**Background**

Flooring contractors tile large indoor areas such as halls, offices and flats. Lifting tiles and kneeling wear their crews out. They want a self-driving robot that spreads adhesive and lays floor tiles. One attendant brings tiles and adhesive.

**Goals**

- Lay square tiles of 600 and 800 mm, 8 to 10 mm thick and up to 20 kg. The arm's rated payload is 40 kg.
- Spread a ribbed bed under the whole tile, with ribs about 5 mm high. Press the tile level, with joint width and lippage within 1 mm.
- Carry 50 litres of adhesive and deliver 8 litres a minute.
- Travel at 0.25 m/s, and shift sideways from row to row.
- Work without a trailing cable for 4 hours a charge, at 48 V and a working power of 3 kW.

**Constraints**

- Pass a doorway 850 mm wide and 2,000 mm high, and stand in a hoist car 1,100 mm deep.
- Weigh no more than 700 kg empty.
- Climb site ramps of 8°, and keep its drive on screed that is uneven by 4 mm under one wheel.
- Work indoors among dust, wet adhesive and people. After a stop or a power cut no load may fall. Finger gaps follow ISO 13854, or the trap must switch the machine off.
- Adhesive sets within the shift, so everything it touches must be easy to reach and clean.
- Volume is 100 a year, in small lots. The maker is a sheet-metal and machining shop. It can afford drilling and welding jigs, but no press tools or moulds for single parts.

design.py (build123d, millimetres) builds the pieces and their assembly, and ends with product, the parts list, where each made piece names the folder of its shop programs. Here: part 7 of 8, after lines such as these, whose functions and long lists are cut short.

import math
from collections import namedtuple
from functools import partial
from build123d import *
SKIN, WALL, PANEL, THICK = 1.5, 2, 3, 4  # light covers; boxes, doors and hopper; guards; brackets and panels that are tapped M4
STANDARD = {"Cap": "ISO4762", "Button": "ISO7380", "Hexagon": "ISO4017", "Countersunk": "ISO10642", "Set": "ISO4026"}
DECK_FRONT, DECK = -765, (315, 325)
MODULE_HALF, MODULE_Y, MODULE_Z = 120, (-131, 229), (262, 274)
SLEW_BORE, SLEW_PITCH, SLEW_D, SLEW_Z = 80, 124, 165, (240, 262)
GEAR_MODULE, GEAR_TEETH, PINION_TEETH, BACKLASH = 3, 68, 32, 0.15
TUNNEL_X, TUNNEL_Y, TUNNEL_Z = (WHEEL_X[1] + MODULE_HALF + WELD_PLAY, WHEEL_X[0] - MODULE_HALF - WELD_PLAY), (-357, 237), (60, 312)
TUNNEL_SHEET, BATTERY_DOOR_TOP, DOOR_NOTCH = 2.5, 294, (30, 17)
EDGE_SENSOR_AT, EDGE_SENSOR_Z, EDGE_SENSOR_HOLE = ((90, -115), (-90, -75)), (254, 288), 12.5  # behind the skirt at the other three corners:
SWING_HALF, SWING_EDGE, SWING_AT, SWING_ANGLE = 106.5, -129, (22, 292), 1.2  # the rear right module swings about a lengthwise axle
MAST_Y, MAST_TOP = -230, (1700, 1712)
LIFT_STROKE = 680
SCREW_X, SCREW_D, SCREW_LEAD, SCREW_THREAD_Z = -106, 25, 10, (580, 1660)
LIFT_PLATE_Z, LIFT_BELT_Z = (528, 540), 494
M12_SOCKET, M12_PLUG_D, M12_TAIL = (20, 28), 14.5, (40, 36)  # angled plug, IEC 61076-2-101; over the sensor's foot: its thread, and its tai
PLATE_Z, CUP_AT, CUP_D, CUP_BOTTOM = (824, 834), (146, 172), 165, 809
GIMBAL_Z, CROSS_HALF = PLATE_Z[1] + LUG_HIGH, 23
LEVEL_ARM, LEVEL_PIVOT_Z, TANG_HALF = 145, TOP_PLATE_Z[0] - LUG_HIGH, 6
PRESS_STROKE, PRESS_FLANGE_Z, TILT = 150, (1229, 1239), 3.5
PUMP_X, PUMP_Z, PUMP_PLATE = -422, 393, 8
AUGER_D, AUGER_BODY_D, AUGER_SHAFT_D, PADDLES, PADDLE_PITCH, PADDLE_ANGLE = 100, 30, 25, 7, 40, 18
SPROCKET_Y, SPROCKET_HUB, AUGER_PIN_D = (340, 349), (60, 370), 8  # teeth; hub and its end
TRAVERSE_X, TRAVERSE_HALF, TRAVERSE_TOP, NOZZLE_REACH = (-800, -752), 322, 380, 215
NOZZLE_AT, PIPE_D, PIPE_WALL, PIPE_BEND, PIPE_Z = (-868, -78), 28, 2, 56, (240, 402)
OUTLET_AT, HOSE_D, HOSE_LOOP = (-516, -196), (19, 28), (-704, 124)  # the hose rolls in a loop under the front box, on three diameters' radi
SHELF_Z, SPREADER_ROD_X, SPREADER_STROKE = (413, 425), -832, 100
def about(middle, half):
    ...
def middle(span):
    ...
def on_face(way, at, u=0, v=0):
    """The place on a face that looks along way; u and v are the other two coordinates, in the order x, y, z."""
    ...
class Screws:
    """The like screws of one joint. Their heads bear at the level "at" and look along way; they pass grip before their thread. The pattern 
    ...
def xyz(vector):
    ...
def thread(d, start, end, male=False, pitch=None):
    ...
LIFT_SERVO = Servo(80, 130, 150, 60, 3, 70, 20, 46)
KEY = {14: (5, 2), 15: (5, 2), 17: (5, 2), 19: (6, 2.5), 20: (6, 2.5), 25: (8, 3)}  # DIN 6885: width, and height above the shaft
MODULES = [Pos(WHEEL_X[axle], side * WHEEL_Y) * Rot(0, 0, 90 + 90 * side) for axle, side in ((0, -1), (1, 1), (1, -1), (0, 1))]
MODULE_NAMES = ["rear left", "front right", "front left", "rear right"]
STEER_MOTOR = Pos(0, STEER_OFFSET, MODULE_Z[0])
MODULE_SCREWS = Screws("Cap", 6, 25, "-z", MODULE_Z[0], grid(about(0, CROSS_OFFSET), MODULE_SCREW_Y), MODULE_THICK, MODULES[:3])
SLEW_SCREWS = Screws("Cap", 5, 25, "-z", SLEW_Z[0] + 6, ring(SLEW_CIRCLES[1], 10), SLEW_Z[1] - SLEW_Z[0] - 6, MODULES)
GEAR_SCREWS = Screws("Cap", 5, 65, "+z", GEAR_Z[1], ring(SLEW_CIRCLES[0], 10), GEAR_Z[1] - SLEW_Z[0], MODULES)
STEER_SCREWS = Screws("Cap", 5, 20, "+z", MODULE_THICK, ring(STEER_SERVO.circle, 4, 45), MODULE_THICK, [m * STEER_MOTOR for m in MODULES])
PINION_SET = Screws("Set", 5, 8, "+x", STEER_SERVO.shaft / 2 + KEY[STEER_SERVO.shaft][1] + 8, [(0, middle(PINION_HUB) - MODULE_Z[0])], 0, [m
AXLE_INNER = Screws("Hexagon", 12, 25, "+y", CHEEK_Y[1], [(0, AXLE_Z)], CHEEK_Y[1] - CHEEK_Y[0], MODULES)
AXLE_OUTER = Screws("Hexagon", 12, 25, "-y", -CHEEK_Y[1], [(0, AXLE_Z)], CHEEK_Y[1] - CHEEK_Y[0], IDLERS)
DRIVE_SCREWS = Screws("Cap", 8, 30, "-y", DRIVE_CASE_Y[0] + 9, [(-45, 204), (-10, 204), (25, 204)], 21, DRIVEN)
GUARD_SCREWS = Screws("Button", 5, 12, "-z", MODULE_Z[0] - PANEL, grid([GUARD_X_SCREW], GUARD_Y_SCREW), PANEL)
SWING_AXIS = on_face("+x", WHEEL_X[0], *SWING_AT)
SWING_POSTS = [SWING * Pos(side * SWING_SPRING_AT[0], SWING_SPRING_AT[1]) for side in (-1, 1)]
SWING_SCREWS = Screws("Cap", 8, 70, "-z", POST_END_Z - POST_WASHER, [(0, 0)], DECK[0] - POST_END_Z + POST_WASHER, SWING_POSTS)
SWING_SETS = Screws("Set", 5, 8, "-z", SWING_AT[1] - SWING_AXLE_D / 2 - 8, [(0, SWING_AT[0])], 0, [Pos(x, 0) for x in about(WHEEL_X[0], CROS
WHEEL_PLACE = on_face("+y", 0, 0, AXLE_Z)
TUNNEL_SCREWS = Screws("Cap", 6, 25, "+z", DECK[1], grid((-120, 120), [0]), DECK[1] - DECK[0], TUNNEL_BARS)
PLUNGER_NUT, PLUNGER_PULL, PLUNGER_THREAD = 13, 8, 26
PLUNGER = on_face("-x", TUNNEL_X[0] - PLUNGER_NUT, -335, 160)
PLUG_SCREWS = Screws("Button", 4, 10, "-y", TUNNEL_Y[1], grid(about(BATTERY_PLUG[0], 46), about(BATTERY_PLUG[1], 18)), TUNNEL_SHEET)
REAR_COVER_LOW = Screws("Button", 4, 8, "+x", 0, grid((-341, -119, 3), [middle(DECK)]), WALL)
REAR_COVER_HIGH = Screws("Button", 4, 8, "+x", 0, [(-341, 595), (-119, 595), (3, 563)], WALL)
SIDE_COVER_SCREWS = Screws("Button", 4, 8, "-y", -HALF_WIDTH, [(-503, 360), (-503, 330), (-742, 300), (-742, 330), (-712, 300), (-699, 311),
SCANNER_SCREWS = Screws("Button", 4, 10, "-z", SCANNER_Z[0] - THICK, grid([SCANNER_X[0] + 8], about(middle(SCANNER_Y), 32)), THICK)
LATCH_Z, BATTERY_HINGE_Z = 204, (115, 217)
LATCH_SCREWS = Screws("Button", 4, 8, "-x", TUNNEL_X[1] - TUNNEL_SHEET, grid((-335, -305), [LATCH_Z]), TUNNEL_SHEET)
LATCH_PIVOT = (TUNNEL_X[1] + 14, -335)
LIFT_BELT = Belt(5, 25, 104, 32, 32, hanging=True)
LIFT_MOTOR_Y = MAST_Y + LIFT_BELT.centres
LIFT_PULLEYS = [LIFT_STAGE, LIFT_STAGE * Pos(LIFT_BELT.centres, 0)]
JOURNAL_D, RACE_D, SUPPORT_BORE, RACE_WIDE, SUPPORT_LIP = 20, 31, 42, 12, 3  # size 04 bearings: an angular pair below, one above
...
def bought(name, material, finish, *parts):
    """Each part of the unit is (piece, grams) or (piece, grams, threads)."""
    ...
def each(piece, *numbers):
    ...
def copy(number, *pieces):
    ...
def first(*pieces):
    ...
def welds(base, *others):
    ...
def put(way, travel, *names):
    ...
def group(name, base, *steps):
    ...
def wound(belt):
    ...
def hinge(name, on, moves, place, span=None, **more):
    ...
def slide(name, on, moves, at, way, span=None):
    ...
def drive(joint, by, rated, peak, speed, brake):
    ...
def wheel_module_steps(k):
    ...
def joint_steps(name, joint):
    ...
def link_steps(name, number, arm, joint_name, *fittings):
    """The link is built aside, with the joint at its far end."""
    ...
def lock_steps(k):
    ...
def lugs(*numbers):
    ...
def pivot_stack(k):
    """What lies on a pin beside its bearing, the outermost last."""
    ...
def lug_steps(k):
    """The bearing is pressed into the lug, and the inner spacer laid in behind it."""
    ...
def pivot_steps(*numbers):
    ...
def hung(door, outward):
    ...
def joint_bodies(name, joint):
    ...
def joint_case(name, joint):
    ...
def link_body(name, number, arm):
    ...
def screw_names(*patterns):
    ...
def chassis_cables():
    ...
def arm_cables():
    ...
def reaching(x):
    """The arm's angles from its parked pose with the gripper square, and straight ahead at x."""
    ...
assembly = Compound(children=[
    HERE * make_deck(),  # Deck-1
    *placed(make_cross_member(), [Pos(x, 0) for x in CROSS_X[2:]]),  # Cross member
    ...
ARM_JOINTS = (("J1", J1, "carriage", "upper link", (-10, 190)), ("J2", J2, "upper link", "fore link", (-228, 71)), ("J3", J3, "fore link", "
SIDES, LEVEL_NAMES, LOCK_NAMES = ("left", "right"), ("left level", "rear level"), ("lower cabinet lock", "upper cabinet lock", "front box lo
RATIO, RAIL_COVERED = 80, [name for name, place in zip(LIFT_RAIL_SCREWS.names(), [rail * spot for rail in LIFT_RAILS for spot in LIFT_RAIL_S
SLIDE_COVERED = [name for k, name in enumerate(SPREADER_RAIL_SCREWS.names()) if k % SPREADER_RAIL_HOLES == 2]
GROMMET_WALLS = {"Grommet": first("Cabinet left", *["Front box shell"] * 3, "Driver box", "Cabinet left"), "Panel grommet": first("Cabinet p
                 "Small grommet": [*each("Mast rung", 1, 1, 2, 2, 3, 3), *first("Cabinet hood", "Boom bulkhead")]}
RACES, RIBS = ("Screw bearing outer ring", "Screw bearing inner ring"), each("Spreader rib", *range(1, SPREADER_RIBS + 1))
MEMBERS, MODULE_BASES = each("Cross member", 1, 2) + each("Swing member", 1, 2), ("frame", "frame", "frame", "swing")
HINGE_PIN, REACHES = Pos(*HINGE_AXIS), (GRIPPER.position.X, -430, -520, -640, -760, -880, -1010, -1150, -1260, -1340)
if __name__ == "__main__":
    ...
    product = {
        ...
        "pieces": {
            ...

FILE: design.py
            **bought("wheel drive 200 mm, servo motor 48 V 400 W with brake, encoder and planetary gearbox 80 to 1", "steel", WHITE, ("Wheel drive", 9500, AXLE_INNER.threads()), ("Drive wheel", 2800)),
            **bought("polyurethane wheel 200 x 56 on two ball bearings 6204-2RS", "cast iron", WHITE, ("Idler wheel", 3360), ("Idler bearings", 270)),
            **bought("profile rail guide size 25", "steel", "steel", ("Lift rail", 3520), ("Lift block", 510, LIFT_BLOCK_SCREWS.threads(deep=8))),
            **bought("profile rail guide size 20", "steel", "steel", ("Spreader rail", 460), ("Spreader block", 300, SLIDE_SCREWS.threads(deep=7))),
            **bought("ball screw 25 x 10 with flanged nut, fixed support BK20 and a narrow floating support", "steel", "steel", ("Ball screw", 4300, [thread(JOURNAL_D, *[(0, 0, SCREW_BEARINGS[0].position.Z - LIFT_BELT_Z + z) for z in LOCK_NUT_Z], True, 1)]), ("Ball nut", 560), ("Fixed support", 1030), ("Floating support", 550),
                     ("Screw bearing outer ring", 42), ("Screw bearing inner ring", 27), ("Screw lock nut", 70, [thread(JOURNAL_D, *[(0, 0, z) for z in LOCK_NUT_Z], pitch=1)])),
            **bought("servo motor 48 V 750 W with brake, absolute encoder and planetary gearbox 3 to 1", "aluminium", WHITE, ("Lift motor", 5900, LIFT_MOTOR_SCREWS.threads()), ("Lift motor shaft", 200)),
            **bought("spring-applied holding brake 24 V 15 W, 5 N m, bore 15", "steel", "blackened steel", ("Lift brake", 750), ("Lift brake hub", 60)),
            **bought("fixed end bracket with strain relief, for energy chain 21 x 50 inside, radius 110", "PA6", BLACK_PLASTIC, ("Carrier end", 60)),
            **bought("moving end bracket with strain relief, for energy chain 21 x 50 inside, radius 110", "PA6", BLACK_PLASTIC, ("Moving carrier end", 60)),
            "Boom dowel": {"bought": "ISO2338 6x20"},
            **bought("servo motor 48 V 1000 W with encoder and planetary gearbox 32 to 1, shaft 25 on taper roller bearings", "aluminium", WHITE, ("Pump motor", 5900, PUMP_MOTOR_SCREWS.threads()), ("Pump motor shaft", 330)),
            **bought("timing pulley HTD 5M-25, 32 teeth, bore 17 with keyway D10", "aluminium", "aluminium", ("Screw pulley", 120, LIFT_BELT.set_thread(0, 17))),
            **bought("timing pulley HTD 5M-25, 32 teeth, one flange, bore 20 with keyway D10", "aluminium", "aluminium", ("Lift motor pulley", 115, LIFT_BELT.set_thread(1, LIFT_SERVO.shaft))),
            **bought("sprocket 10B-1, 16 hardened teeth, bore 25 with keyway", "steel", "blackened steel", ("Sprocket", 660, [thread(5, (SPROCKET_HUB[0] / 2, 0, SET_LEVEL), (AUGER_SHAFT_D / 2 + KEY[AUGER_SHAFT_D][1], 0, SET_LEVEL))])),
            **bought("roller chain ISO 606 10B-1, 36 links with a connecting link, 22 kN, lubricated for life", "steel", "steel", ("Pump chain", 530)),
            **{piece: entry for name, belt, grams in (("Lift", LIFT_BELT, 50), ("J1", J1.belt, 28), ("J2", J2.belt, 24), ("J3", J3.belt, 21))
               for piece, entry in bought(f"timing belt HTD {belt.teeth * belt.pitch}-{belt.pitch}M-{belt.width}", "rubber", "black rubber", (f"{name} belt", grams)).items()},
            **{piece: entry for name, joint, size, torque, grams, watts, motor_grams in (("J1", J1, 40, 206, (5236, 1540, 660), 750, 4600), ("J2", J2, 32, 118, (3060, 900, 400), 400, 2400), ("J3", J3, 25, 63, (1428, 420, 190), 200, 2000))
               for piece, entry in {
                   **bought(f"hollow-shaft strain wave reducer with output bearing, size {size}, ratio {RATIO}, {torque} N m", "steel", "steel", (f"{name} reducer", grams[0]),
                            (f"{name} reducer output", grams[1], joint.output_screws.threads(Pos(0, 0, -joint.seat.position.Z), deep=1.5 * joint.unit.out_screw)), (f"{name} reducer input", grams[2], joint.input_screws.threads(deep=5))),
                   **bought(f"servo motor 48 V {watts} W with brake, absolute encoder and bevel head 1 to 1, for {name}", "aluminium", DARK, (f"{name} motor", motor_grams, joint.motor_screws.threads()), (f"{name} motor shaft", 3 * joint.shaft)),
                   **bought(f"timing pulley HTD 5M-15, {joint.belt.counts[0]} teeth, for hollow unit {size}", "aluminium", "aluminium", (f"{name} pulley", 2 * size)),
                   **bought(f"timing pulley HTD 5M-15, 32 teeth, one flange, bore {joint.shaft} with keyway D10, for {name}", "aluminium", "aluminium", (f"{name} motor pulley", 80, joint.belt.set_thread(1, joint.shaft)))}.items()},
            **bought("capsule slip ring 25 x 80 with two ears, gold contacts: seven ways of 15 A, ten of 2 A and gigabit Ethernet", "aluminium", DARK, ("J2 slip ring", 70), ("J2 slip ring rotor", 50)),
            **bought("capsule slip ring 20 x 60 with two ears, gold contacts: four ways of 15 A, two of 2 A and gigabit Ethernet", "aluminium", DARK, ("J3 slip ring", 45), ("J3 slip ring rotor", 20)),
            **bought("rubber bush for shaft 20 and bore 30, 12 long", "rubber", "black rubber", ("J2 drive bush", 6)),
            **bought("rubber bush for shaft 13 and bore 23, 12 long", "rubber", "black rubber", ("J3 drive bush", 4)),
            **bought("rubber buffer 20 x 25 with M6 stud", "rubber", "black rubber", ("Buffer", 18, [thread(6, (0, 0, 0), (0, 0, -10), True)])),
            **bought("pressure-sensitive safety bumper 236 x 106 x 30, ISO 13856-3, two opening channels, 24 V, skinned foam on a tapped aluminium back", "foam", "#c9c9c6 rubber", ("Heel bumper", 430, BUMPER_SCREWS.threads())),
            **bought("inductive limit sensor 24 V, flush 12 mm nose, senses at 2 mm, M12 receptacle on its back", "PBT", BLACK_PLASTIC, ("Limit switch", 70, [thread(12, *[(0, 0, z) for z in M12_SOCKET], True, 1)])),
            **bought("angled M12 cable connector, four poles, A-coded, with coupling nut", "PA6", BLACK_PLASTIC, ("Sensor plug", 12, [thread(12, *[(0, 0, z) for z in M12_SOCKET], pitch=1)])),
            **bought("junction box with terminals", "ABS", GREY_PLASTIC, ("Junction box", 160, MAST_BOX_SCREWS.threads())),
            "Wrist pin": {"bought": "ISO2338 8x16"},
            **{f"{name} pin": {"bought": "ISO2338 {}x{}".format(*joint.unit.pin)} for name, joint, *_ in ARM_JOINTS},
            **bought("shoulder screw ISO 7379, 10 x 16, M8", "steel", "blackened steel", ("Shoulder screw", 25, [thread(8, (0, 0, 0), (0, 0, -13), True)])),

            **bought("shoulder screw ISO 7379, 10 x 12, M8", "steel", "blackened steel", ("Spreader screw", 22, [thread(8, (0, 0, 0), (0, 0, -13), True)])),
            **bought("ball bearing 6000-2RS, 10 x 26 x 8", "steel", "steel", ("Pivot outer ring", 12), ("Pivot inner ring", 7)),
            **bought("hardened spacer ring 10 x 15 x 4", "steel", "blackened steel", ("Pivot spacer", 3)),
            **bought("stack of four disc springs DIN 2093 B 20", "spring steel", "blackened steel", ("Disc springs", 6)),
            **bought("composite thrust washer 10 x 20 x 1.5, PTFE on steel", "steel", "steel", ("Thrust washer", 3)),
            **bought("guided electric cylinder 48 V 100 W, ball screw, stroke 150, 800 N, with brake and load cell", "aluminium", WHITE, ("Press cylinder", 3300), ("Press rod", 1590, LUG_SCREWS.threads(*LUGS[:2], deep=11))),
            **bought("electric cylinder 48 V 50 W, ball screw, stroke 170, 500 N, with brake and ball-joint foot", "aluminium", WHITE,
                     ("Level cylinder", 1450, [thread(8, (0, -TANG_HALF, LEVEL_PIVOT_Z), (0, TANG_HALF, LEVEL_PIVOT_Z))]), ("Level rod", 300), ("Level socket", 90)),
            **bought("flat suction cup 165 mm, NBR on aluminium, G1/4, with a flow check valve that shuts off a leaking cup", "aluminium", GREY_PLASTIC, ("Suction cup", 560, CUP_SCREWS.threads(deep=12))),
            **bought("vibration motor 24 V 30 W", "aluminium", GREY, ("Vibrator", 620)),
            **bought("diaphragm vacuum pump 24 V 12 W with non-return valve", "aluminium", GREY, ("Vacuum pump", 420)),
            **bought("solenoid valve 3/2, 24 V 5 W, normally open to vacuum, vents only when powered, with vacuum switch", "aluminium", "#b9d8b4 plastic", ("Vacuum valve", 210)),
            **bought("vacuum tank 0.45 litre with a push-in port", "aluminium", GREY, ("Vacuum tank", 240)),
            **bought("two-axis tilt sensor 24 V", "aluminium", GREY, ("Tilt sensor", 90)),
            **bought("LED ring light 24 V 6 W", "aluminium", GREY, ("Ring light", 110, LIGHT_SCREWS.threads(deep=11))),
            **bought("industrial camera 24 V 3 W, GigE, with 8 mm lens", "aluminium", GREY, ("Camera", 140, CAMERA_SCREWS.threads(deep=5))),
            **bought("gripper controller 48 V and 24 V: three cylinder drivers with separately fed brake outputs, sensor inputs, Ethernet switch and outputs", "aluminium", GREY, ("Vision box", 480)),
            **bought("laser level receiver 24 V, window 80", "ABS", BLACK_PLASTIC, ("Laser receiver", 150, RECEIVER_SCREWS.threads())),
            **bought("laser range sensor 24 V", "ABS", GREEN_PLASTIC, ("Range sensor", 120, RANGE_SCREWS.threads())),
            **bought("laser wall sensor 24 V", "ABS", BLACK_PLASTIC, ("Wall sensor", 190, SIDE_SENSOR_SCREWS.threads())),
            **bought("ultrasonic floor sensor 24 V, 22 x 40 with M6 stud and side lead", "PBT", "#c9cbd6 plastic", ("Drop sensor", 35, [thread(6, (0, 0, 0), (0, 0, -10), True)])),
            **bought("laser floor sensor 24 V, M12 x 1 x 34, background suppression to 300, with lead and plug", "stainless steel", "stainless steel", ("Edge sensor", 20, [thread(12, *[(0, 0, z) for z in EDGE_SENSOR_Z], True, 1)])),
            "Sensor nut": {"bought": "ISO4035 M12x1"},
            **bought("time-of-flight obstacle sensor 24 V 5 W, 120 x 90 degrees, 2 m, IP67, two opening contacts and a warning output", "aluminium", BLACK_PLASTIC, ("Rear scanner", 190, SCANNER_SCREWS.threads())),
            **bought("2D lidar 24 V 4 W", "ABS", BLACK_PLASTIC, ("Lidar", 300, LIDAR_SCREWS.threads())),
            **bought("fanless industrial computer 24 V 60 W, two GigE and four CAN ports", "aluminium", DARK, ("Computer", 1900)),
            **bought("DC converter 48 V to 24 V 15 A", "aluminium", "aluminium", ("Converter", 900)),
            **bought("safety relay 24 V, two channels, monitored reset, three 6 A outputs, each through two force-guided contacts", "PA6", "#e0c020 plastic", ("Safety relay", 260)),
            **bought("two-pole DC contactor 48 V 150 A, coil 24 V, with mirror contact, pre-charge and six outputs on slow fuses: four of 40 A, 50 A and 20 A", "PA6", BLACK_PLASTIC, ("Contactor", 820)),
            **bought("brake chopper for a 48 V bus, cuts in at 60 V, with a 3.3 ohm resistor: 1100 W peak, 500 J a stop", "aluminium", "aluminium", ("Brake chopper", 420)),
            **bought("two-way fuse block 80 V DC with two 10 A fuses and return terminals", "PA6", BLACK_PLASTIC, ("Gripper fuses", 130)),
            **bought("two-pole DC load-break switch 48 V 160 A, for a padlock", "PA6", "#d0201a plastic", ("Isolator", 450)),
            **bought("fuse block with a 125 A main fuse, a 15 A converter fuse and a return stud", "PA6", BLACK_PLASTIC, ("Fuse holder", 160)),
            **bought("two-axis servo driver 48 V, 60 A peak, CANopen, with safe torque off, separately fed brake outputs and sensor inputs", "aluminium", DARK, ("Servo driver", 620)),
            **bought("hexagon standoff M3 x 10, male and female", "brass", "brass", ("Standoff", 2, [thread(3, (0, 0, -10), (0, 0, -16), True), thread(3, (0, 0, 0), (0, 0, -6))])),
            **bought("cable tie saddle with M4 insert", "PA6", BLACK_PLASTIC, ("Cable saddle", 2, SADDLE_SCREWS.threads(deep=6))),
            **bought("weld-on lift-off hinge 44 mm, right hand", "steel", GREY, ("Door leaf", 17), ("Frame leaf", 22)),
            **bought("weld-on lift-off hinge 44 mm, left hand", "steel", GREY, ("Cabinet door leaf", 17), ("Cabinet frame leaf", 22)),
            **bought("quarter-turn cabinet lock IP65 with handle and ramped cam", "zinc", WHITE, ("Door lock", 110, LOCK_SCREWS.threads(deep=5)), ("Lock tongue", 45), ("Lock handle", 80, [thread(5, (0, 0, TONGUE_Z[0] + 0.2), (0, 0, TONGUE_Z[0] + 14))])),
            **bought("LED signal bar 24 V 2 W", "PC", GREEN_PLASTIC, ("Signal lamp", 18, LAMP_SCREWS.threads(deep=5.5))),
            **{piece: entry for name, (us, vs) in zip(("Cabinet", "Front box", "Driver box"), DOOR_SPANS) for length in [2 * (us[1] - us[0] + vs[1] - vs[0]) - 72]
               for piece, entry in bought(f"self-adhesive EPDM sponge seal 8 x 20, {length} long", "foam", "black rubber", (f"{name} seal", length // 40)).items()},
            **bought("filter fan 24 V 4 W, 120 mm, IP54", "ABS", WHITE_PLASTIC, ("Filter fan", 220, VENT_SCREWS.threads(deep=5))),
            **bought("emergency stop button 22 mm, two NC contacts", "PA6", "#d0201a plastic", ("Stop button", 55, [thread(22, (0, 0, 0), (0, 0, -14), True, 1)])),
            **bought("push button 22 mm, lit, 24 V", "PA6", "#2a7fd0 plastic", ("Start button", 35, [thread(22, (0, 0, 0), (0, 0, -14), True, 1)])),
            **bought("selector switch 22 mm", "PA6", WHITE_PLASTIC, ("Selector switch", 40, [thread(22, (0, 0, 0), (0, 0, -14), True, 1)])),
            **bought("panel socket M23, 12 poles, with dust cap", "zinc", GREY, ("Teach socket", 60, [thread(22, (0, 0, 0), (0, 0, -20), True, 1)])),
            **bought("panel socket M23, 8 poles, with filter and dust cap", "zinc", GREY, ("Tool socket", 110, [thread(22, (0, 0, 0), (0, 0, -20), True, 1)])),
            **bought("panel nut M22 x 1", "PA6", BLACK_PLASTIC, ("Switch nut", 2, [thread(22, (0, 0, -WALL), (0, 0, -WALL - 6), pitch=1)])),
            **bought("voice sounder 24 V 5 W", "ABS", WHITE_PLASTIC, ("Sounder", 140, SOUNDER_SCREWS.threads())),
            **{piece: entry for name, seal in (("Cable", "for cable 11 to 21"), ("Narrow", "with reducing seal for cable 6 to 9"), ("Blind", "with blanking plug"))
               for piece, entry in bought(f"cable gland M32 x 1.5, IP68, {seal}", "PA6", GREY_PLASTIC, (f"{name} gland", 32, [thread(32, (0, 0, 0), (0, 0, -10), True, 1.5)])).items()},
            **bought("gland lock nut M32 x 1.5", "PA6", GREY_PLASTIC, ("Gland nut", 5, [thread(32, (0, 0, -WALL), (0, 0, -WALL - 7), pitch=1.5)])),
            **bought("membrane cable entry IP65 for several cables, hole 46, wall 2", "rubber", "black rubber", ("Grommet", 12)),
            **bought("rubber grommet, hole 46, wall 4", "rubber", "black rubber", ("Panel grommet", 13)),
            **bought("rubber grommet, hole 50, wall 6", "rubber", "black rubber", ("Boom grommet", 15)),
            **bought("rubber grommet, hole 50, wall 10", "rubber", "black rubber", ("Deck grommet", 17)),
            **bought("rubber grommet, hole 14, wall 2 to 4", "rubber", "black rubber", ("Small grommet", 1)),
            **bought("ribbed end plug for square tube 20 x 2", "PE", "#c9cbcd plastic", ("Rim plug", 2)),
            **bought("parallel key DIN 6885 A 8 x 7 x 28", "steel", "steel", ("Auger key", 11)),
            **bought("coiled spring pin ISO 8750, 8 x 40, stainless", "stainless steel", "stainless steel", ("Auger pin", 10)),
            "Stator seal": {"bought": "ORING 110x3"},
            "Cartridge seal": {"bought": "ORING 72x2"},
            **bought("weld-on barbed hose end, 45 degree elbow, with swaged ferrule, for mortar hose DN 19, 40 bar", "stainless steel", "stainless steel", ("Hose coupling", 130)),
            **bought("pressure switch 24 V, flush diaphragm, opens at 12 bar, M12 x 1.5", "stainless steel", "stainless steel", ("Pressure switch", 90, [thread(12, (0, 0, 0), (0, 0, -6), True, 1.5)])),
            **bought("EPDM end cap for pipe 25, with wing-screw hose clip", "rubber", "black rubber", ("Drain cap", 30)),
            **bought("progressing cavity pump, 0.1 litre a turn: NBR stator in a flanged case with outlet elbow and lever hose coupling, rotor with a coupling rod on two sealed pin joints", "steel", GREY,
                     ("Pump stator", 4200, [thread(12, *[(OUTLET_AT[0] - PUMP_X, y, PORT_Y) for y in (-19, -13)], pitch=1.5)]), ("Pump rotor", 1700)),
            **bought("shaft seal 30 x 47 x 7, polyurethane", "rubber", "black rubber", ("Auger seal", 8)),
            **bought("auger end bearing, bore 25, spigot 70, four M8 on a 90 circle: double-row bearing 3205, hardened seal sleeve, grease chamber and drain", "stainless steel", "stainless steel", ("Auger bearing", 1250), ("Auger bearing ring", 130)),
            **bought("belt actuator, stroke 430, with servo motor 48 V 200 W, encoder and gearbox 10 to 1", "aluminium", WHITE, ("Nozzle actuator", 7200), ("Nozzle slider", 300, NOZZLE_SCREWS.threads(deep=11))),
            **bought("electric cylinder 48 V 100 W, ball screw, stroke 100, 800 N, with brake and encoder", "aluminium", WHITE, ("Spreader cylinder", 1700), ("Spreader rod", 250, ROD_SCREWS.threads())),
            **{piece: {"bought": f"{STANDARD[piece.split()[0]]} {piece.split()[2]}"} for piece in Screws.fitted},
        },
        "bodies": {
            "frame": first("Deck"),
            "swing": ["Swing plate-1", "Edge sensor-3", *each("Sensor nut", 5, 6), *copy(4, "Slewing outer ring", "Steering motor"), *each("Swing lug", 1, 2), *each("Swing bush", 1, 2), *SLEW_SCREWS.names(3), *STEER_SCREWS.names(3)],
            **{f"{name} fork": [*copy(k + 1, "Slewing inner ring", "Steering gear", "Fork crown", "Fork cheek"), *GEAR_SCREWS.names(k), *AXLE_INNER.names(k),
                                *([*copy(k + 1, "Drive cheek", "Wheel drive"), *DRIVE_SCREWS.names(k)] if k < 2 else [f"Fork cheek-{k + 3}", *copy(k - 1, "Idler bearings", "Idler axle"), *AXLE_OUTER.names(k - 2)])] for k, name in enumerate(MODULE_NAMES)},
            **{f"{name} wheel": [wheel] for name, wheel in zip(MODULE_NAMES, each("Drive wheel", 1, 2) + each("Idler wheel", 1, 2))},
            **{f"{name} pinion": [*copy(k + 1, "Steering pinion", "Steering motor shaft"), *PINION_SET.names(k)] for k, name in enumerate(MODULE_NAMES)},
            "lift screw": [*first("Ball screw", "Screw pulley", "Screw lock nut", "Lift brake hub"), *each("Screw bearing inner ring", 1, 2, 3), *LIFT_SETS[0].names()],
            "lift motor shaft": [*first("Lift motor shaft", "Lift motor pulley"), *LIFT_SETS[1].names()],
            "carriage": [*each("Lift block", 1, 2, 3, 4), *each("Carriage bar", 1, 2), *each("Carriage rib", 1, 2), *each("Servo driver", 7, 8), *each("Frame leaf", 3, 4),
                         *first("Ball nut", "Nut bracket", "Boom floor", "Boom left side", "Boom right side", "Boom nose", "Boom bulkhead", "Heel rib", "Heel bumper", "Boom back", "Boom lid", "Cable bracket", "Driver box", "Driver box front", "Driver box rear", "Driver box tab", "Gripper fuses"),
                         *each("Boom dowel", 1, 2), "Carrier plate-2", "Moving carrier end-1", *CARRIER_SCREWS.names(1), "Junction box-2", "Signal lamp-4", "Driver box frame-1", "Grommet-5", "Limit vane-1", "Boom grommet-1", "Small grommet-8", *joint_case("J1", J1), *DRIVER_SCREWS.names(6, 7),
                         *screw_names(LIFT_BLOCK_SCREWS, VANE_SCREWS, NUT_SCREWS, BRACKET_SCREWS, BOOM_SCREWS, BUMPER_SCREWS, BOOM_BOX_SCREWS, BOOM_LAMP_SCREWS, CABLE_BRACKET_SCREWS, LID_SIDE_SCREWS, LID_TOP_SCREWS, DRIVER_BOX_SCREWS, BRANCH_FUSE_SCREWS)],
            "upper link": [*link_body("Upper", 1, ARM_1), "Service cover-1"],
            "fore link": [*link_body("Fore", 2, ARM_2), *first("J2 slip ring rotor", "J2 drive bush", "Socket cover", "Teach socket", "Tool socket"), *each("Switch nut", 7, 8)],
            **joint_bodies("J1", J1), **joint_bodies("J2", J2), **joint_bodies("J3", J3),
            "gripper": [*first("J3 reducer output", "J3 sleeve", "J3 slip ring rotor", "J3 drive bush", "J3 pin", "Wrist flange", "Wrist pin", "Centring ring", "Top plate", "Press cylinder"), *each("Press spacer", 1, 2, 3, 4), *lugs(5, 6), *LUG_SCREWS.names(4, 5), *screw_names(J3.output_screws, WRIST_SCREWS, PRESS_SCREWS)],
            "press rod": ["Press rod-1", *lugs(1, 2), *LUG_SCREWS.names(0, 1)],
            "gimbal cross": ["Gimbal cross-1", *[name for k in range(4) for name in (f"Pivot inner ring-{k + 1}", *pivot_stack(k), f"Shoulder screw-{k + 1}")]],
            "suction plate": [*first("Suction plate", "Vacuum valve", "Vacuum tank", "Tilt sensor", "Camera bar", "Camera plate", "Vision box", "Sensor hanger", "Laser receiver", "Range sensor"), *lugs(3, 4), *each("Suction cup", 1, 2, 3, 4), *each("Camera cheek", 1, 2, 3, 4),
                              *[name for k in (1, 2) for name in copy(k, "Level socket", "Vibrator", "Vacuum pump", "Camera post", "Light plate", "Ring light", "Camera")], *LUG_SCREWS.names(2, 3), *RECEIVER_SCREWS.names(0), *RANGE_SCREWS.names(0),
                              *screw_names(SOCKET_SCREWS, CUP_SCREWS, POST_FOOT_SCREWS, POST_HEAD_SCREWS, LIGHT_SCREWS, CAMERA_SCREWS, VALVE_SCREWS, TILT_SCREWS, TANK_SCREWS, VISION_SCREWS, HANGER_SCREWS)],
            **{f"{name} cylinder": [f"Level cylinder-{k + 1}", *copy(k + 5, "Shoulder screw", "Pivot inner ring"), *pivot_stack(k + 4)] for k, name in enumerate(LEVEL_NAMES)},
            **{f"{name} rod": [f"Level rod-{k + 1}"] for k, name in enumerate(LEVEL_NAMES)},
            "auger": [*first("Auger shaft", "Auger key", "Auger pin", "Pump rotor", "Auger bearing ring", "Sprocket"), *each("Auger paddle", *range(1, PADDLES + 1)), *PUMP_SETS.names(0)],
            "pump motor shaft": ["Pump motor shaft-1", "Sprocket-2", *PUMP_SETS.names(1)],
            "nozzle": [*first("Nozzle slider", "Nozzle bracket", "Nozzle pipe", "Nozzle foot", "Hose coupling"), *NOZZLE_SCREWS.names()],
            **{f"{side} slide": [f"{side.title()} slide-1", *copy(k + 1, "Spreader block", "Spreader rod", "Rod lug", "Receiver bracket"), *copy(k + 2, "Laser receiver", "Range sensor"), *SLIDE_SCREWS.names(k), *ROD_SCREWS.names(k),
                                 *BRACKET_EDGE_SCREWS[k].names(), *RECEIVER_SCREWS.names(k + 1), *RANGE_SCREWS.names(k + 1)] for k, side in enumerate(SIDES)},
            "spreader": [*first("Spreader front", "Spreader back", "Comb", "Comb bar"), *RIBS, *[name for k in (1, 2) for name in copy(k, "Spreader end", "Pivot boss", "Pivot doubler", "Spreader skirt", "Spreader screw", "Thrust washer")], *screw_names(COMB_SCREWS, *SKIRT_SCREWS)],
            "cabinet door": [*first("Cabinet door", "Cabinet seal", "Control recess", "Signal lamp", "Stop button", "Start button", "Sounder"), *each("Cabinet door leaf", 1, 2, 3), *each("Door lock", 1, 2), *each("Filter fan", 1, 2), *each("Selector switch", 1, 2),
                             *each("Switch nut", 1, 3, 5, 6), *LOCK_SCREWS.names(0, 1), *LAMP_SCREWS.names(0), *screw_names(VENT_SCREWS, SOUNDER_SCREWS)],
            "front box door": [*first("Front box door", "Front box seal"), "Door lock-3", *each("Door leaf", 1, 2), *LOCK_SCREWS.names(2)],
            "driver box door": [*first("Driver box door", "Driver box seal"), "Door lock-4", "Signal lamp-3", *copy(2, "Stop button", "Start button"), *each("Switch nut", 2, 4), *each("Door leaf", 3, 4), *LOCK_SCREWS.names(3), *LAMP_SCREWS.names(2)],
            "battery door": [*first("Battery door", "Latch catch"), *each("Door leaf", 5, 6)],
            "battery": ["Battery-1"],
            "battery stop": ["Battery stop pin-1"],
            "latch lever": ["Latch lever-1"],
            **{name: [*copy(k + 1, "Lock handle", "Lock tongue"), *TONGUE_SCREWS.names(k)] for k, name in enumerate(LOCK_NAMES)},
        },
        "joins": [
            *welds("Deck-1", *MEMBERS, *first("Left rail", "Right rail"), *each("Guide bracket", 1, 2)),
            *welds("Left rail-1", *MEMBERS, "Rear skirt-1", "Guide bracket-1"), *welds("Right rail-1", *MEMBERS, "Rear skirt-1", "Guide bracket-2"),
            *[weld for k in (1, 2) for weld in welds(f"Guide bracket-{k}", f"Cylinder shelf-{k}")],
            *welds("Swing plate-1", *each("Swing lug", 1, 2)), *[[*copy(k, "Swing bush", "Swing lug"), "press"] for k in (1, 2)],
            *welds("Battery tunnel-1", *first("Tunnel front", "Tunnel end"), *each("Tunnel bar", 1, 2), *each("Battery guide", 1, 3)),
            *welds("Tunnel front-1", *first("Tunnel end", "Plunger nut"), *each("Tunnel bar", 1, 2), *each("Battery guide", 2, 4), *each("Hinge post", 1, 2)), *welds("Hinge post-1", "Frame leaf-5"), *welds("Hinge post-2", "Frame leaf-6"),
            *welds("Battery door-1", "Latch catch-1", *each("Door leaf", 5, 6)), *welds("Rear guard-1", "Scanner shelf-1"),
            *[weld for k, outer in enumerate(each("Drive cheek", 1, 2) + each("Fork cheek", 5, 6), 1) for weld in welds(f"Fork crown-{k}", f"Fork cheek-{k}", outer)],
            *[weld for k in (1, 2) for weld in welds(f"Mast upright-{k}", *first("Mast foot", "Mast cap", "Rail plate"), *each("Mast rung", 1, 2, 3), f"Cover tab-{k}") + welds(f"Front gusset-{k}", *first("Mast foot", "Rail plate"))],
            *welds("Side gusset-1", *first("Mast foot", "Mast upright")), *welds("Cap gusset-1", "Mast cap-1", "Mast upright-2"), *welds("Rail plate-1", *first("Mast foot", "Mast cap", "Stop lug", "Carrier plate")),
            *welds("Driver box rear-1", "Carrier plate-2"), ["Boom dowel-1", "Carriage bar-2", "press"], ["Boom dowel-2", "Carriage bar-1", "press"],
            *[weld for k in (1, 2, 3) for weld in welds(f"Mast tie-{k}", "Mast upright-2", f"Tie end-{k}")],
            *[weld for side in SIDES for weld in welds(f"Boom {side} side-1", *first("Boom floor", "Boom nose", "Boom bulkhead", "Heel rib", "Boom back"))],
            *welds("Boom floor-1", *first("Boom nose", "Boom bulkhead")), *welds("Boom back-1", "Heel rib-1", *each("Carriage rib", 1, 2)),
            *welds("Driver box-1", *first("Driver box front", "Driver box rear", "Driver box tab")), *welds("Driver box frame-1", *first("Driver box", "Driver box front", "Driver box rear")), *welds("Driver box rear-1", *each("Frame leaf", 3, 4)), *welds("Driver box door-1", *each("Door leaf", 3, 4)),
            *[weld for side in SIDES for weld in welds(f"Cabinet {side}-1", *first("Cabinet hood", "Cabinet panel", "Mounting plate", "Cabinet floor"))],
            *welds("Cabinet panel-1", *first("Cabinet hood", "Cabinet floor")), *welds("Cabinet left-1", "Cabinet tab-1"), *welds("Cabinet frame-1", *first("Cabinet left", "Cabinet right", "Cabinet hood", "Cabinet floor")), *welds("Cabinet right-1", *each("Cabinet frame leaf", 1, 2, 3)),
            *welds("Cabinet door-1", "Control recess-1", *each("Cabinet door leaf", 1, 2, 3)),
            *[weld for side in SIDES for weld in welds(f"Front box {side}-1", *first("Front box shell", "Front box floor", "Front box panel"))], *welds("Front box shell-1", "Front box floor-1"),
            *welds("Front box frame-1", *first("Front box left", "Front box right", "Front box shell", "Front box floor")), *[[f"{name} seal-1", f"{name} door-1", "glue"] for name in ("Cabinet", "Front box", "Driver box")],
            *welds("Front box left-1", "Front box leg-1"), *welds("Front box right-1", *each("Frame leaf", 1, 2), "Front box leg-2"), *welds("Front box door-1", *each("Door leaf", 1, 2)),
            *welds("Hopper shell-1", *first("Hopper end", "Hopper slope", "Hopper shelf", "Drive plate", "Stator plate", "Right leg", "Drain pipe", "Rim rail", "Rear rim rail", "Rim strap"), *each("Grille tab", 1, 2)), *welds("Hopper shelf-1", *first("Hopper end", "Drive plate")),
            *[[f"Rim plug-{k}", rail, "press"] for k, rail in enumerate(first("Rim rail", "Rim rail", "Rear rim rail", "Rear rim rail", "Rim stub"), 1)],
            *welds("Rim bar-1", *first("Rim rail", "Rim stub", "Rim strap")), *welds("Rim strap-1", *first("Rear rim rail", "Rim stub", "Rear leg")),
            *welds("Rim stub-1", "Rear leg-1"), *welds("Rear rim rail-1", "Rear leg-2"), *welds("Rim tie-1", *first("Rim rail", "Rear leg", "Left leg")),
            *[weld for k, leg in enumerate(each("Rear leg", 1, 2) + first("Left leg", "Right leg"), 1) for weld in welds(leg, f"Leg pad-{k}")],
            *welds("Auger shaft-1", *each("Auger paddle", *range(1, PADDLES + 1))), *welds("Nozzle pipe-1", *first("Nozzle bracket", "Nozzle foot", "Hose coupling")),
            *welds("Left slide-1", "Rod lug-1"), *welds("Right slide-1", "Rod lug-2"),
            *[weld for wall in each("Spreader end", 1, 2) + RIBS for weld in welds(wall, *first("Spreader front", "Spreader back"))],
            *[weld for k, rib in ((1, RIBS[0]), (2, RIBS[-1])) for weld in welds("Spreader back-1", *copy(k, "Pivot boss", "Pivot doubler")) + welds(*copy(k, "Pivot doubler", "Pivot boss", "Spreader end"), rib)],
            *[[f"{name} sleeve-1", seat, "glue"] for name, seat in zip(("J1", "J2", "J3"), first("J1 hub", "J2 hub", "Wrist flange"))],  # glue: retaining compound
            *[[*first(f"{name} pin", f"{name} reducer output"), "glue"] for name, *_ in ARM_JOINTS],  # glue: retaining compound
            *[[f"{name} pin-2", f"{name} hub-1", "press"] for name in ("J1", "J2")],
            *[[*first(f"{name} drive bush", f"{name} {piece}"), "press"] for name in ("J2", "J3") for piece in ("sleeve", "slip ring rotor")],
            *[[*copy(k + 1, "Pivot outer ring", "Pivot lug"), "press"] for k in range(len(LUGS))],
            ["Screw bearing inner ring-3", "Ball screw-1", "press"], ["Wrist pin-1", "Wrist flange-1", "press"], ["Auger pin-1", "Auger shaft-1", "press"], *[[seal, "Auger bearing-1", "press"] for seal in each("Auger seal", 1, 2)],
            ["Drain cap-1", "Drain pipe-1", "clamp"],
            *[[f"{piece}-{k}", wall, "snap"] for piece, walls in GROMMET_WALLS.items() for k, wall in enumerate(walls, 1)],
        ],
        "joints": [
            hinge("swing", "frame", "swing", SWING_AXIS, about(0, SWING_ANGLE)),  # the wheel drops only into a hollow of the floor

            *[hinge(f"{name} steering", base, f"{name} fork", module * Pos(0, 0, SLEW_Z[0]), (-135, 135)) for name, base, module in zip(MODULE_NAMES, MODULE_BASES, MODULES)],
            *[hinge(f"{name} pinion", base, f"{name} pinion", module * STEER_MOTOR) for name, base, module in zip(MODULE_NAMES, MODULE_BASES, MODULES)],
            *[hinge(f"{name} wheel", f"{name} fork", f"{name} wheel", Pos(module.position) * WHEEL_PLACE) for name, module in zip(MODULE_NAMES, MODULES)],
            slide("lift", "frame", "carriage", (SCREW_X, MAST_Y, BAR_Z_MIDDLE), "+z", (-LIFT_STROKE, 0)) | {"after": reaching(REACHES[-1])},
            hinge("lift screw", "frame", "lift screw", LIFT_PULLEYS[0]), hinge("lift motor", "frame", "lift motor shaft", LIFT_PULLEYS[1]),
            *[entry for name, joint, on, moves, span in ARM_JOINTS for entry in (hinge(name, on, moves, joint.place, span), hinge(f"{name} input", on, f"{name} input", joint.stage), hinge(f"{name} motor", on, f"{name} motor shaft", joint.pulley))],
            slide("press", "gripper", "press rod", (GRIPPER * Pos(0, 0, PRESS_END_Z[1])).position, "-z", (0, PRESS_STROKE)) | {"after": {"tilt across": 0, "tilt along": 0}},
            hinge("tilt across", "press rod", "gimbal cross", GRIPPER * on_face("+x", 0, 0, GIMBAL_Z), (-TILT, TILT), after={"press": 0, "tilt along": 0}),
            hinge("tilt along", "gimbal cross", "suction plate", GRIPPER * on_face("+y", 0, 0, GIMBAL_Z), (-TILT, TILT), after={"press": 0, "tilt across": 0}),
            *[entry for name, level in zip(LEVEL_NAMES, LEVELS) for entry in (hinge(f"{name} pivot", "gripper", f"{name} cylinder", GRIPPER * level * LEVEL_PIN),
                                                                               slide(name, f"{name} cylinder", f"{name} rod", (GRIPPER * level * Pos(0, 0, GIMBAL_Z)).position, "-z"))],
            hinge("pump", "frame", "auger", SPROCKETS[0]), hinge("pump motor", "frame", "pump motor shaft", SPROCKETS[1]),
            slide("nozzle", "frame", "nozzle", (TRAVERSE_X[0], NOZZLE_AT[1], middle(SLIDER_Z)), "+y", about(-NOZZLE_AT[1], NOZZLE_REACH)),
            *[slide(f"{side} spreader lift", "frame", f"{side} slide", (guide * SPREADER_BLOCK).position, "-z", (0, SPREADER_STROKE)) for side, guide in zip(SIDES, GUIDES)],
            hinge("spreader tilt", "left slide", "spreader", SPREADER_PINS[0], (-2, 2)),
            *[hinge(name, door, name, lock, (0, 90), holds_by=copy(k + 1, "Door lock", "Lock handle")) for k, (name, door, lock) in enumerate(zip(LOCK_NAMES, ("cabinet door", "cabinet door", "front box door", "driver box door"), LOCKS))],
            hinge("battery latch", "frame", "latch lever", Pos(*LATCH_PIVOT, LATCH_Z), (0, 18), holds_by=first("Toggle latch", "Latch lever")),
            hinge("cabinet door", "frame", "cabinet door", CABINET_HINGES[0] * HINGE_PIN, (0, 218), after={name: 90 for name in LOCK_NAMES[:2]}, lifts_off=True, holds_by="hand"),
            hinge("front box door", "frame", "front box door", HINGES[0] * HINGE_PIN, (-180, 0), after={LOCK_NAMES[2]: 90}, lifts_off=True, holds_by="hand"),
            hinge("driver box door", "carriage", "driver box door", HINGES[2] * HINGE_PIN, (-85, 0), after={LOCK_NAMES[3]: 90}, lifts_off=True, holds_by="hand"),
            hinge("battery door", "frame", "battery door", HINGES[4] * HINGE_PIN, (-170, 0), after={"battery latch": 18}, lifts_off=True, holds_by="hand"),  # clear of the spreader's end
            slide("battery stop", "frame", "battery stop", PLUNGER.position, "-x", (0, PLUNGER_PULL)) | {"holds_by": first("Battery stop", "Battery stop pin")},
            slide("battery", "frame", "battery", (middle(TUNNEL_X), middle(TUNNEL_Y), TUNNEL_Z[0] + TUNNEL_SHEET), "-y", (0, 620)) | {"after": {"battery latch": 18, "battery door": -170, "battery stop": PLUNGER_PULL}, "comes_out": True, "lifts_off": True},
        ],
        "stops": [{"joint": "lift", "at": -LIFT_STROKE, "between": ["Nut bracket-1", "Buffer-1"]}, {"joint": "lift", "at": 0, "between": ["Carriage bar-1", "Buffer-2"]},
                  {"joint": "cabinet door", "at": 218, "between": first("Cabinet door", "Cabinet right")}, {"joint": "battery", "at": 0, "between": first("Battery", "Battery socket")},
                  {"joint": "swing", "at": SWING_ANGLE, "between": first("Swing plate", "Spring post")}, {"joint": "swing", "at": -SWING_ANGLE, "between": first("Swing plate", "Post washer")},
                  *[{"joint": "battery stop", "at": at, "between": first("Battery stop pin", "Battery stop")} for at in (0, PLUNGER_PULL)]],
        "springs": [{"copy": f"Swing spring-{k}", "from": ["swing", xyz((post * Pos(0, 0, MODULE_Z[1])).position)], "to": ["frame", xyz((post * Pos(0, 0, DECK[0])).position)]} for k, post in enumerate(SWING_POSTS, 1)],
        "loops": [
            *[{"between": [f"{name} rod", "suction plate"], "type": "ball", "at": xyz((GRIPPER * level * Pos(0, 0, GIMBAL_Z)).position), "axis": [0, 0, 1]} for name, level in zip(LEVEL_NAMES, LEVELS)],
            {"between": ["right slide", "spreader"], "type": "slot", "at": xyz(SPREADER_PINS[1].position), "axis": [1, 0, 0], "along": [0, 1, 0]},
        ],
        "couples": [
            *[{"follows": f"{name} pinion", "drive": f"{name} steering", "ratio": -GEAR_TEETH / PINION_TEETH, "between": copy(k + 1, "Steering pinion", "Steering gear")} for k, name in enumerate(MODULE_NAMES)],
            {"follows": "lift screw", "drive": "lift", "ratio": -360 / SCREW_LEAD, "between": first("Ball screw", "Ball nut"), "unit": True},
            {"follows": "lift motor", "drive": "lift screw", "between": first("Lift motor pulley", "Screw pulley"), "belt": "Lift belt-1"},
            *[entry for name, *_ in ARM_JOINTS for entry in ({"follows": f"{name} input", "drive": name, "ratio": -RATIO, "between": first(f"{name} reducer input", f"{name} reducer output"), "unit": True},
                                                             {"follows": f"{name} motor", "drive": f"{name} input", "between": first(f"{name} motor pulley", f"{name} pulley"), "belt": f"{name} belt-1"})],
            {"follows": "pump motor", "drive": "pump", "between": each("Sprocket", 2, 1), "belt": "Pump chain-1"},
        ],
        "drives": [
            *[drive(f"{name} steering", copy(k + 1, "Steering motor", "Steering motor shaft"), 55, 110, 45, False) for k, name in enumerate(MODULE_NAMES)],
            *[drive(f"{name} wheel", copy(k + 1, "Wheel drive", "Drive wheel"), 85, 200, 172, True) for k, name in enumerate(MODULE_NAMES[:2])],
            drive("lift", first("Lift motor", "Lift motor shaft"), 3600, 7000, 150, True),
            *[drive(name, first(f"{name} motor", f"{name} motor shaft"), rated, peak, speed, True) for name, rated, peak, speed in (("J1", 150, 400, 60), ("J2", 80, 230, 90), ("J3", 30, 90, 120))],
            drive("press", first("Press cylinder", "Press rod"), 800, 1600, 50, True),
            *[drive(name, copy(k + 1, "Level cylinder", "Level rod"), 500 * LEVEL_ARM / 1000, LEVEL_ARM, 20, True) | {"with": "press"} for k, name in enumerate(("tilt across", "tilt along"))],
            drive("pump", first("Pump motor", "Pump motor shaft"), 85, 200, 560, False),
            drive("nozzle", first("Nozzle actuator", "Nozzle slider"), 300, 800, 400, False),
            # While the comb is down, the controller holds the wheels' pull to 600 N, and lifts the comb if it snags.
            *[drive(f"{side} spreader lift", copy(k + 1, "Spreader cylinder", "Spreader rod"), 800, 1600, 50, True) for k, side in enumerate(SIDES)],
        ],
        "tools": [{"on": "Suction plate-1", "at": xyz((GRIPPER * Pos(0, 0, CUP_BOTTOM)).position), "payload_kg": 40}],
        "carries": [{"on": first("Rim rail", "Rear rim rail"), "newtons": 1000}],  # a full hopper of adhesive
        "rolls": {"along": [-1, 0, 0], "wheels": [[f"{name} wheel", wheel] for name, wheel in zip(MODULE_NAMES, each("Drive wheel", 1, 2) + each("Idler wheel", 1, 2))]},
        # 48 V, 63 A in use and 125 A at most, from the battery's socket on 25 mm2 through the padlocked isolator and the 125 A fuse to the contactor. The MAIN selector closes the pack's pilot pair:
        # with it off, the pack's own contactor is open and the socket is dead. Packs are charged off the robot.
        # The contactor has six outputs, each with its own slow fuse and lead: drivers 1, 2 and 3 and the front box (1150, 400, 1000 and 1200 W) 40 A on 6 mm2, the boom (1550 W) 50 A on 10 mm2,
        # and the brake chopper, 20 A on 2.5 mm2, which takes what the motors feed back once the battery is cut off.
        # 24 V, 15 A from the converter, on its own fuse ahead of the contactor: computer, lidar, interface board, safety relay, the logic of drivers 1 to 6 (beside CAN), and from the relay's terminals
        # the rear scanner and, through the boom's control cable and junction box, the logic of drivers 7 and 8. It feeds no brake. A stop leaves the vacuum pumps running.
        # Both stop buttons, the heel bumper and the rear scanner's contacts lie in series in the safety relay's two channels. The cabinet's start button resets it, through the contactor's mirror contact.
        # The relay's first output holds the contactor. The other two are the stop rail, 24 V: the only supply of every brake and of every driver's safe torque off input. One runs on the yellow leads
        # to drivers 1 to 6 (2.5 A), one in the boom's control cable to drivers 7 and 8 and the gripper's controller (2 A). A stop so closes all brakes by their springs, whatever a driver does.
        # Drivers 1 to 3 (cabinet): lift motor and limit sensors, rear left wheel; both rear steering motors, both rear edge sensors and the screw's brake; pump, which its pressure switch stops at 12 bar.
        # Drivers 4 to 6 (front box): nozzle, left spreader cylinder, wall sensor and left receiver; both front steering motors, drop sensor and front edge sensor; front right wheel, right spreader cylinder and receiver.
        # The wheels stop when a drop or edge sensor loses the floor, or when the rear scanner sees something within 700; its contacts open within 300.
        # Set to HAND, the mode selector bridges these contacts, and the robot creeps clear.
        # Drivers 7 and 8 (boom): J1 and the button and lamp of their door; J2, J3 and the boom's lamp. Each motor cable holds its phases, brake pair and encoder pair; J3's passes J2's slip ring.
        # The computer's four CAN ports serve drivers 1 to 6, the boom, the battery and the interface board; each line is terminated at its last unit. Ethernet runs beside the boom's CAN to the junction box.
        # The gripper's 48 V (4.2 A) is tapped from driver 7 by 80 mm of 6 mm2 into a 10 A fuse, and goes on in 1.5 mm2 to the junction box, which has no other 48 V. That lead takes its 24 V (5.5 A) through a second 10 A fuse.
        # The gripper's cable takes both, the stop rail and Ethernet through J1 and the slip rings of J2 and J3 to its controller, which drives the press and level cylinders, vibrators, vacuum pumps, valve and ring lights,
        # reads receiver, range sensor and tilt sensor, and passes the cameras' images to the computer.
        # The interface board drives the cabinet's lamps, fans and sounder, and reads the start button, the mode selector and the safety relay's monitor contact.
        "cables": [*chassis_cables(), *arm_cables()],
        "order": [
            group("chassis", "Deck-1", put("-z", 50, *MEMBERS), put("-y", 20, "Left rail-1"), put("+y", 20, "Right rail-1"), put("+x", 20, "Rear skirt-1"), put("-x", 20, *each("Guide bracket", 1, 2)), put("-x", 20, *each("Cylinder shelf", 1, 2)),
                  put("+z", 20, *each("Deck grommet", 1, 2, 3, 4))),
            *[step for k in range(len(MODULES)) for step in wheel_module_steps(k)],
            group("battery door", "Battery door-1", put("-y", 20, *each("Door leaf", 5, 6)), put("+x", 20, "Latch catch-1")),
            group("rear guard", "Rear guard-1", put("-x", 50, "Scanner shelf-1")),
            group("tunnel", "Battery tunnel-1", put("+z", 20, "Tunnel front-1"), put("+y", 20, "Tunnel end-1"), put("+z", 240, *each("Battery guide", 1, 2, 3, 4)), put("+z", 40, *each("Tunnel bar", 1, 2)),
                  put("-x", 20, "Plunger nut-1", *each("Hinge post", 1, 2)), put("-y", 20, *each("Frame leaf", 5, 6)), put("+x", 30, *first("Toggle latch", "Latch lever")), LATCH_SCREWS.step(),
                  put("+y", 20, "Battery socket-1"), PLUG_SCREWS.step(), put("-y", 620, "Battery-1"), put("-x", 40, *first("Battery stop", "Battery stop pin")), put("+z", 260, "@battery door")),
            group("mast frame", "Mast foot-1", put("+z", 20, "Mast upright-1"), put("+y", 20, *each("Mast rung", 1, 2, 3)), put("+y", 20, "Mast upright-2"), put("-x", 20, "Rail plate-1"), put("+z", 20, "Mast cap-1"), put("-x", 30, "Stop lug-1", *each("Front gusset", 1, 2)),
                  put("-y", 30, *first("Side gusset", "Cover tab")), put("+x", 60, "Cap gusset-1"), put("+y", 30, "Cover tab-2", "Carrier plate-1", *each("Mast tie", 1, 2, 3)), put("+y", 20, *each("Tie end", 1, 2, 3)),
                  put("-z", 10, *each("Small grommet", 1, 3, 5)), put("+z", 10, *each("Small grommet", 2, 4, 6)), put("-x", 30, "Lift plate-1", "Deck grommet-5", "Carrier end-1"), LIFT_PLATE_SCREWS.step(), CARRIER_SCREWS.step(0)),
            group("lift brake", "Brake plate-1", put("-z", 20, *first("Lift brake", "Lift brake hub")), BRAKE_SCREWS.step()),
            group("right carriage bar", "Carriage bar-1", put("-y", 20, "Limit vane-1"), VANE_SCREWS.step()),
            group("lift screw", [*first("Ball screw", "Ball nut", "Fixed support", "Screw lock nut", *RACES), *copy(2, *RACES)], put("+z", 400, "Nut bracket-1"), NUT_SCREWS.step(),
                  put("+z", 30, "Floating support-1", *copy(3, *RACES)), put("-z", 80, "Screw pulley-1"), LIFT_SETS[0].step()),
            group("boom frame", "Boom floor-1", put("-y", 20, "Boom left side-1"), put("+y", 20, *first("Boom bulkhead", "Heel rib")), put("+y", 20, "Boom right side-1"), put("-x", 20, "Boom nose-1"), put("+x", 20, "Boom back-1"), put("-x", 20, *each("Carriage rib", 1, 2)),
                  put("+x", 10, "Small grommet-8")),
            group("driver box", "Driver box-1", put("-x", 20, "Driver box front-1"), put("+x", 20, "Driver box rear-1"), put("-z", 20, "Driver box tab-1"), put("+y", 20, "Driver box frame-1"), put("+x", 20, *each("Frame leaf", 3, 4), "Carrier plate-2"),
                  put("-z", 20, "Grommet-5"), put("+x", 30, "Moving carrier end-1"), CARRIER_SCREWS.step(1)),
            group("driver box door", "Driver box door-1", put("+x", 20, *each("Door leaf", 3, 4)), put("-y", 20, "Driver box seal-1"), *lock_steps(3), put("+y", 50, "Signal lamp-3", *copy(2, "Stop button", "Start button")), LAMP_SCREWS.step(2), put("-y", 50, *each("Switch nut", 2, 4))),
            *[group(f"{name} reducer", first(f"{name} reducer", f"{name} reducer output", f"{name} reducer input"), put("-z", 20, f"{name} pin-1")) for name, *_ in ARM_JOINTS],
            *[group(f"{name} hub", f"{name} hub-1", put("-z", 20, f"{name} pin-2")) for name in ("J1", "J2")],
            link_steps("Upper", 1, ARM_1, "J2"), link_steps("Fore", 2, ARM_2, "J3", put("-z", 25, "Tool socket-1"), put("+z", 90, "Switch nut-8")),
            group("socket cover", "Socket cover-1", put("-z", 25, "Teach socket-1"), put("+z", 25, "Switch nut-7")),
            group("wrist", "Wrist flange-1", put("+z", 20, "J3 sleeve-1"), put("+z", 80, "J3 drive bush-1"), put("-z", 25, "Wrist pin-1")),
            *[group(f"camera {k}", f"Camera-{k}", put("-y", 20, f"Camera cheek-{2 * k - 1}"), CAMERA_SCREWS.step(k - 1), put("+y", 20, f"Camera cheek-{2 * k}"), put("-z", 20, f"Light plate-{k}"), put("-z", 20, f"Ring light-{k}")) for k in (1, 2)],
            *[lug_steps(k) for k in range(len(LUGS))],
            group("camera head", "Camera plate-1", put("-z", 50, "@camera 1", "@camera 2"), LIGHT_SCREWS.step(), put("+z", 20, "Vision box-1"), VISION_SCREWS.step(), put("-z", 20, "Sensor hanger-1"), HANGER_SCREWS.step(), put("-z", 30, "Camera bar-1"),
                  put("-x", 20, *first("Laser receiver", "Range sensor")), RECEIVER_SCREWS.step(0), RANGE_SCREWS.step(0), put("-z", 20, "Vacuum tank-1"), TANK_SCREWS.step()),
            group("suction plate", "Suction plate-1", put("+z", 20, *each("Camera post", 1, 2)), POST_FOOT_SCREWS.step(), put("-z", 30, *each("Suction cup", 1, 2, 3, 4)),
                  put("+z", 20, *each("Vibrator", 1, 2), *each("Vacuum pump", 1, 2), "@lug 3", "@lug 4", *first("Vacuum valve", "Tilt sensor")), CUP_SCREWS.step(), VALVE_SCREWS.step(), TILT_SCREWS.step(), LUG_SCREWS.step(2, 3),
                  put("+z", 40, "Gimbal cross-1"), *pivot_steps(2, 3), put("+z", 200, "@camera head"), POST_HEAD_SCREWS.step()),
            group("press", first("Press cylinder", "Press rod"), put("-z", 20, "@lug 1", "@lug 2"), LUG_SCREWS.step(0, 1), put("+z", 10, *each("Press spacer", 1, 2, 3, 4))),
            group("boom", "@boom frame", *joint_steps("J1", J1), put("+z", 180, "Junction box-2"), BOOM_BOX_SCREWS.step(), put("-y", 20, "Signal lamp-4"), BOOM_LAMP_SCREWS.step(), put("+z", 100, "Cable bracket-1"), CABLE_BRACKET_SCREWS.step(),
                  put("-x", 120, "Heel bumper-1"), BUMPER_SCREWS.step(),
                  put("+y", 20, "@driver box"), DRIVER_BOX_SCREWS.step(), put("+y", 15, "Boom grommet-1"), put("+y", 180, *each("Servo driver", 7, 8), "Gripper fuses-1"), DRIVER_SCREWS.step(6, 7), BRANCH_FUSE_SCREWS.step(), hung("@driver box door", "+y"),
                  put("-z", 150, "@Upper"), J1.output_screws.step(), put("-z", 10, "Service cover-1"), ARM_1.service_screws.step(), put("-z", 130, "@Fore"), J2.output_screws.step(), put("-z", 25, "@socket cover"), ARM_2.service_screws.step(),
                  put("-z", 130, "@wrist"), J3.output_screws.step(), put("-z", 15, "Centring ring-1"), put("-z", 20, "Top plate-1"), WRIST_SCREWS.step(), put("-z", 20, "@lug 5", "@lug 6"), LUG_SCREWS.step(4, 5), put("-z", 50, "@press"), PRESS_SCREWS.step(),
                  put("-z", 450, "@suction plate"), *pivot_steps(0, 1),
                  *[step for k, way in enumerate(("-y", "+x")) for step in (put(way, 200, *copy(k + 1, "Level cylinder", "Level rod", "Level socket")), SOCKET_SCREWS.step(k), *pivot_steps(k + 4))]),
            group("cabinet", "Cabinet left-1", put("+y", 20, *first("Cabinet hood", "Mounting plate", "Cabinet floor")), put("+y", 20, "Cabinet panel-1"), put("+y", 20, "Cabinet right-1"), put("+x", 20, "Cabinet frame-1"), put("-y", 20, "Cabinet tab-1"),
                  put("+y", 20, *each("Cabinet frame leaf", 1, 2, 3)), put("-y", 20, *each("Narrow gland", 1, 2, 3), "Cable gland-1", *each("Grommet", 1, 6)), put("+y", 15, *each("Gland nut", 1, 2, 3, 4)), put("-z", 20, *each("Blind gland", 1, 2, 3, 4)), put("+z", 15, *each("Gland nut", 5, 6, 7, 8)),
                  *[{"put": [f"Cable saddle-{k}"], "path": [[2, 0, 0], [0, -60, SADDLES[0].position.Z - saddle.position.Z], [280, 0, 0]]} for k, saddle in list(enumerate(SADDLES, 1))[::-1]], SADDLE_SCREWS.step(),
                  put("+z", 10, "Small grommet-7"), put("-x", 20, "Panel grommet-1", "Signal lamp-2"), LAMP_SCREWS.step(1), put("+x", 260, *each("Servo driver", 1, 2, 3), *first("Computer", "Converter", "Safety relay", "Contactor", "Brake chopper", "Fuse holder", "Isolator"), *each("Standoff", 1, 2, 3, 4)),
                  DRIVER_SCREWS.step(0, 1, 2), COMPUTER_SCREWS.step(), CONVERTER_SCREWS.step(), SWITCHGEAR_SCREWS.step(), put("+x", 240, "Interface board-1"), BOARD_SCREWS.step(),
                  put("+z", 20, "Lidar cap-1"), *CAP_SCREWS.singly(travel=25, then=(220, 0, 0)), put("+y", 150, "Lidar-1"), LIDAR_SCREWS.step()),
            group("cabinet door", "Cabinet door-1", put("-x", 20, "Control recess-1"), put("+y", 20, *each("Cabinet door leaf", 1, 2, 3)), put("-x", 20, "Cabinet seal-1"), *lock_steps(0), *lock_steps(1),
                  put("+x", 100, *each("Filter fan", 1, 2), *each("Selector switch", 1, 2), *first("Signal lamp", "Stop button", "Start button", "Sounder")), VENT_SCREWS.step(), LAMP_SCREWS.step(0), SOUNDER_SCREWS.step(), put("-x", 50, *each("Switch nut", 1, 3, 5, 6))),
            group("hopper frame", "Hopper shell-1", put("+z", 280, "Hopper slope-1"), put("-y", 200, "Stator plate-1"), put("+y", 100, "Drive plate-1"), put("+y", 100, "Hopper shelf-1"), put("+y", 20, "Hopper end-1"), put("-x", 20, "Rim rail-1"), put("+x", 20, "Rear rim rail-1"),
                  put("+x", 30, "Rim strap-1"), put("+z", 30, "Rim bar-1"), put("+z", 30, "Rim stub-1"), put("-z", 20, *each("Rear leg", 1, 2), "Right leg-1"), put("-y", 30, "Rim tie-1"), put("-z", 20, "Left leg-1"), put("-z", 20, *each("Leg pad", 1, 2, 3, 4)), put("-x", 20, *each("Grille tab", 1, 2)), put("-z", 20, "Drain pipe-1"),
                  put("-y", 15, *each("Rim plug", 1, 5)), put("+y", 15, *each("Rim plug", 2, 4)), {"put": ["Rim plug-3"], "path": [[0, -11, 0], [0, 0, 25]]}),
            group("pump", first("Pump rotor", "Pump stator"), put("+y", 100, "Stator seal-1"), put("+z", 10, "Pressure switch-1")),
            group("auger", "Auger shaft-1", *[put(Plane(place).y_dir, 60, f"Auger paddle-{k}") for k, place in enumerate(PADDLE_PLACES, 1)], put("-y", 40, "@pump"), put("+x", 50, "Auger pin-1")),
            group("end bearing", first("Auger bearing", "Auger bearing ring"), put("-y", 25, "Auger seal-2"), put("-y", 15, "Auger seal-1"), put("-y", 25, "Cartridge seal-1")),
            group("hopper", "@hopper frame", put("-y", 450, "@auger"), STATOR_SCREWS.step(), put("+y", 90, "@end bearing"), AUGER_BEARING_SCREWS.step(), put("+x", 20, "Auger key-1"),
                  put("+y", 20, "Pump motor plate-1"), MOTOR_PLATE_SCREWS.step(), put("-y", 100, *first("Pump motor", "Pump motor shaft")), PUMP_MOTOR_SCREWS.step(), put("+y", 50, "Sprocket-1"), PUMP_SETS.step(0, travel=20), put("+y", 50, "Sprocket-2"), PUMP_SETS.step(1, travel=20), wound("Pump chain-1"),
                  put("+z", 140, "Hopper grille-1"), GRILLE_SCREWS.step()),
            group("front box", "Front box left-1", put("+y", 20, *first("Front box shell", "Front box panel")), put("+y", 20, "Front box floor-1"), put("+y", 20, "Front box right-1"), put("-x", 20, "Front box frame-1"), put("+y", 20, *each("Frame leaf", 1, 2)), put("-z", 20, *each("Front box leg", 1, 2)), put("+x", 20, *each("Grommet", 2, 3, 4)),
                  put("-y", 20, "Wall sensor-1"), *SIDE_SENSOR_SCREWS.singly(travel=30, then=(-130, 0, 0)), put("-x", 130, *each("Servo driver", 4, 5, 6)), DRIVER_SCREWS.step(3, 4, 5)),
            group("front box door", "Front box door-1", put("+y", 20, *each("Door leaf", 1, 2)), put("+x", 20, "Front box seal-1"), *lock_steps(2)),
            group("nozzle", "Nozzle pipe-1", put("-z", 100, "Nozzle bracket-1"), put("-z", 30, "Nozzle foot-1"), put("+x", 25, "Hose coupling-1")),
            *[group(f"{side} slide", f"{side.title()} slide-1", put("-x", 20, f"Rod lug-{k + 1}")) for k, side in enumerate(SIDES)],
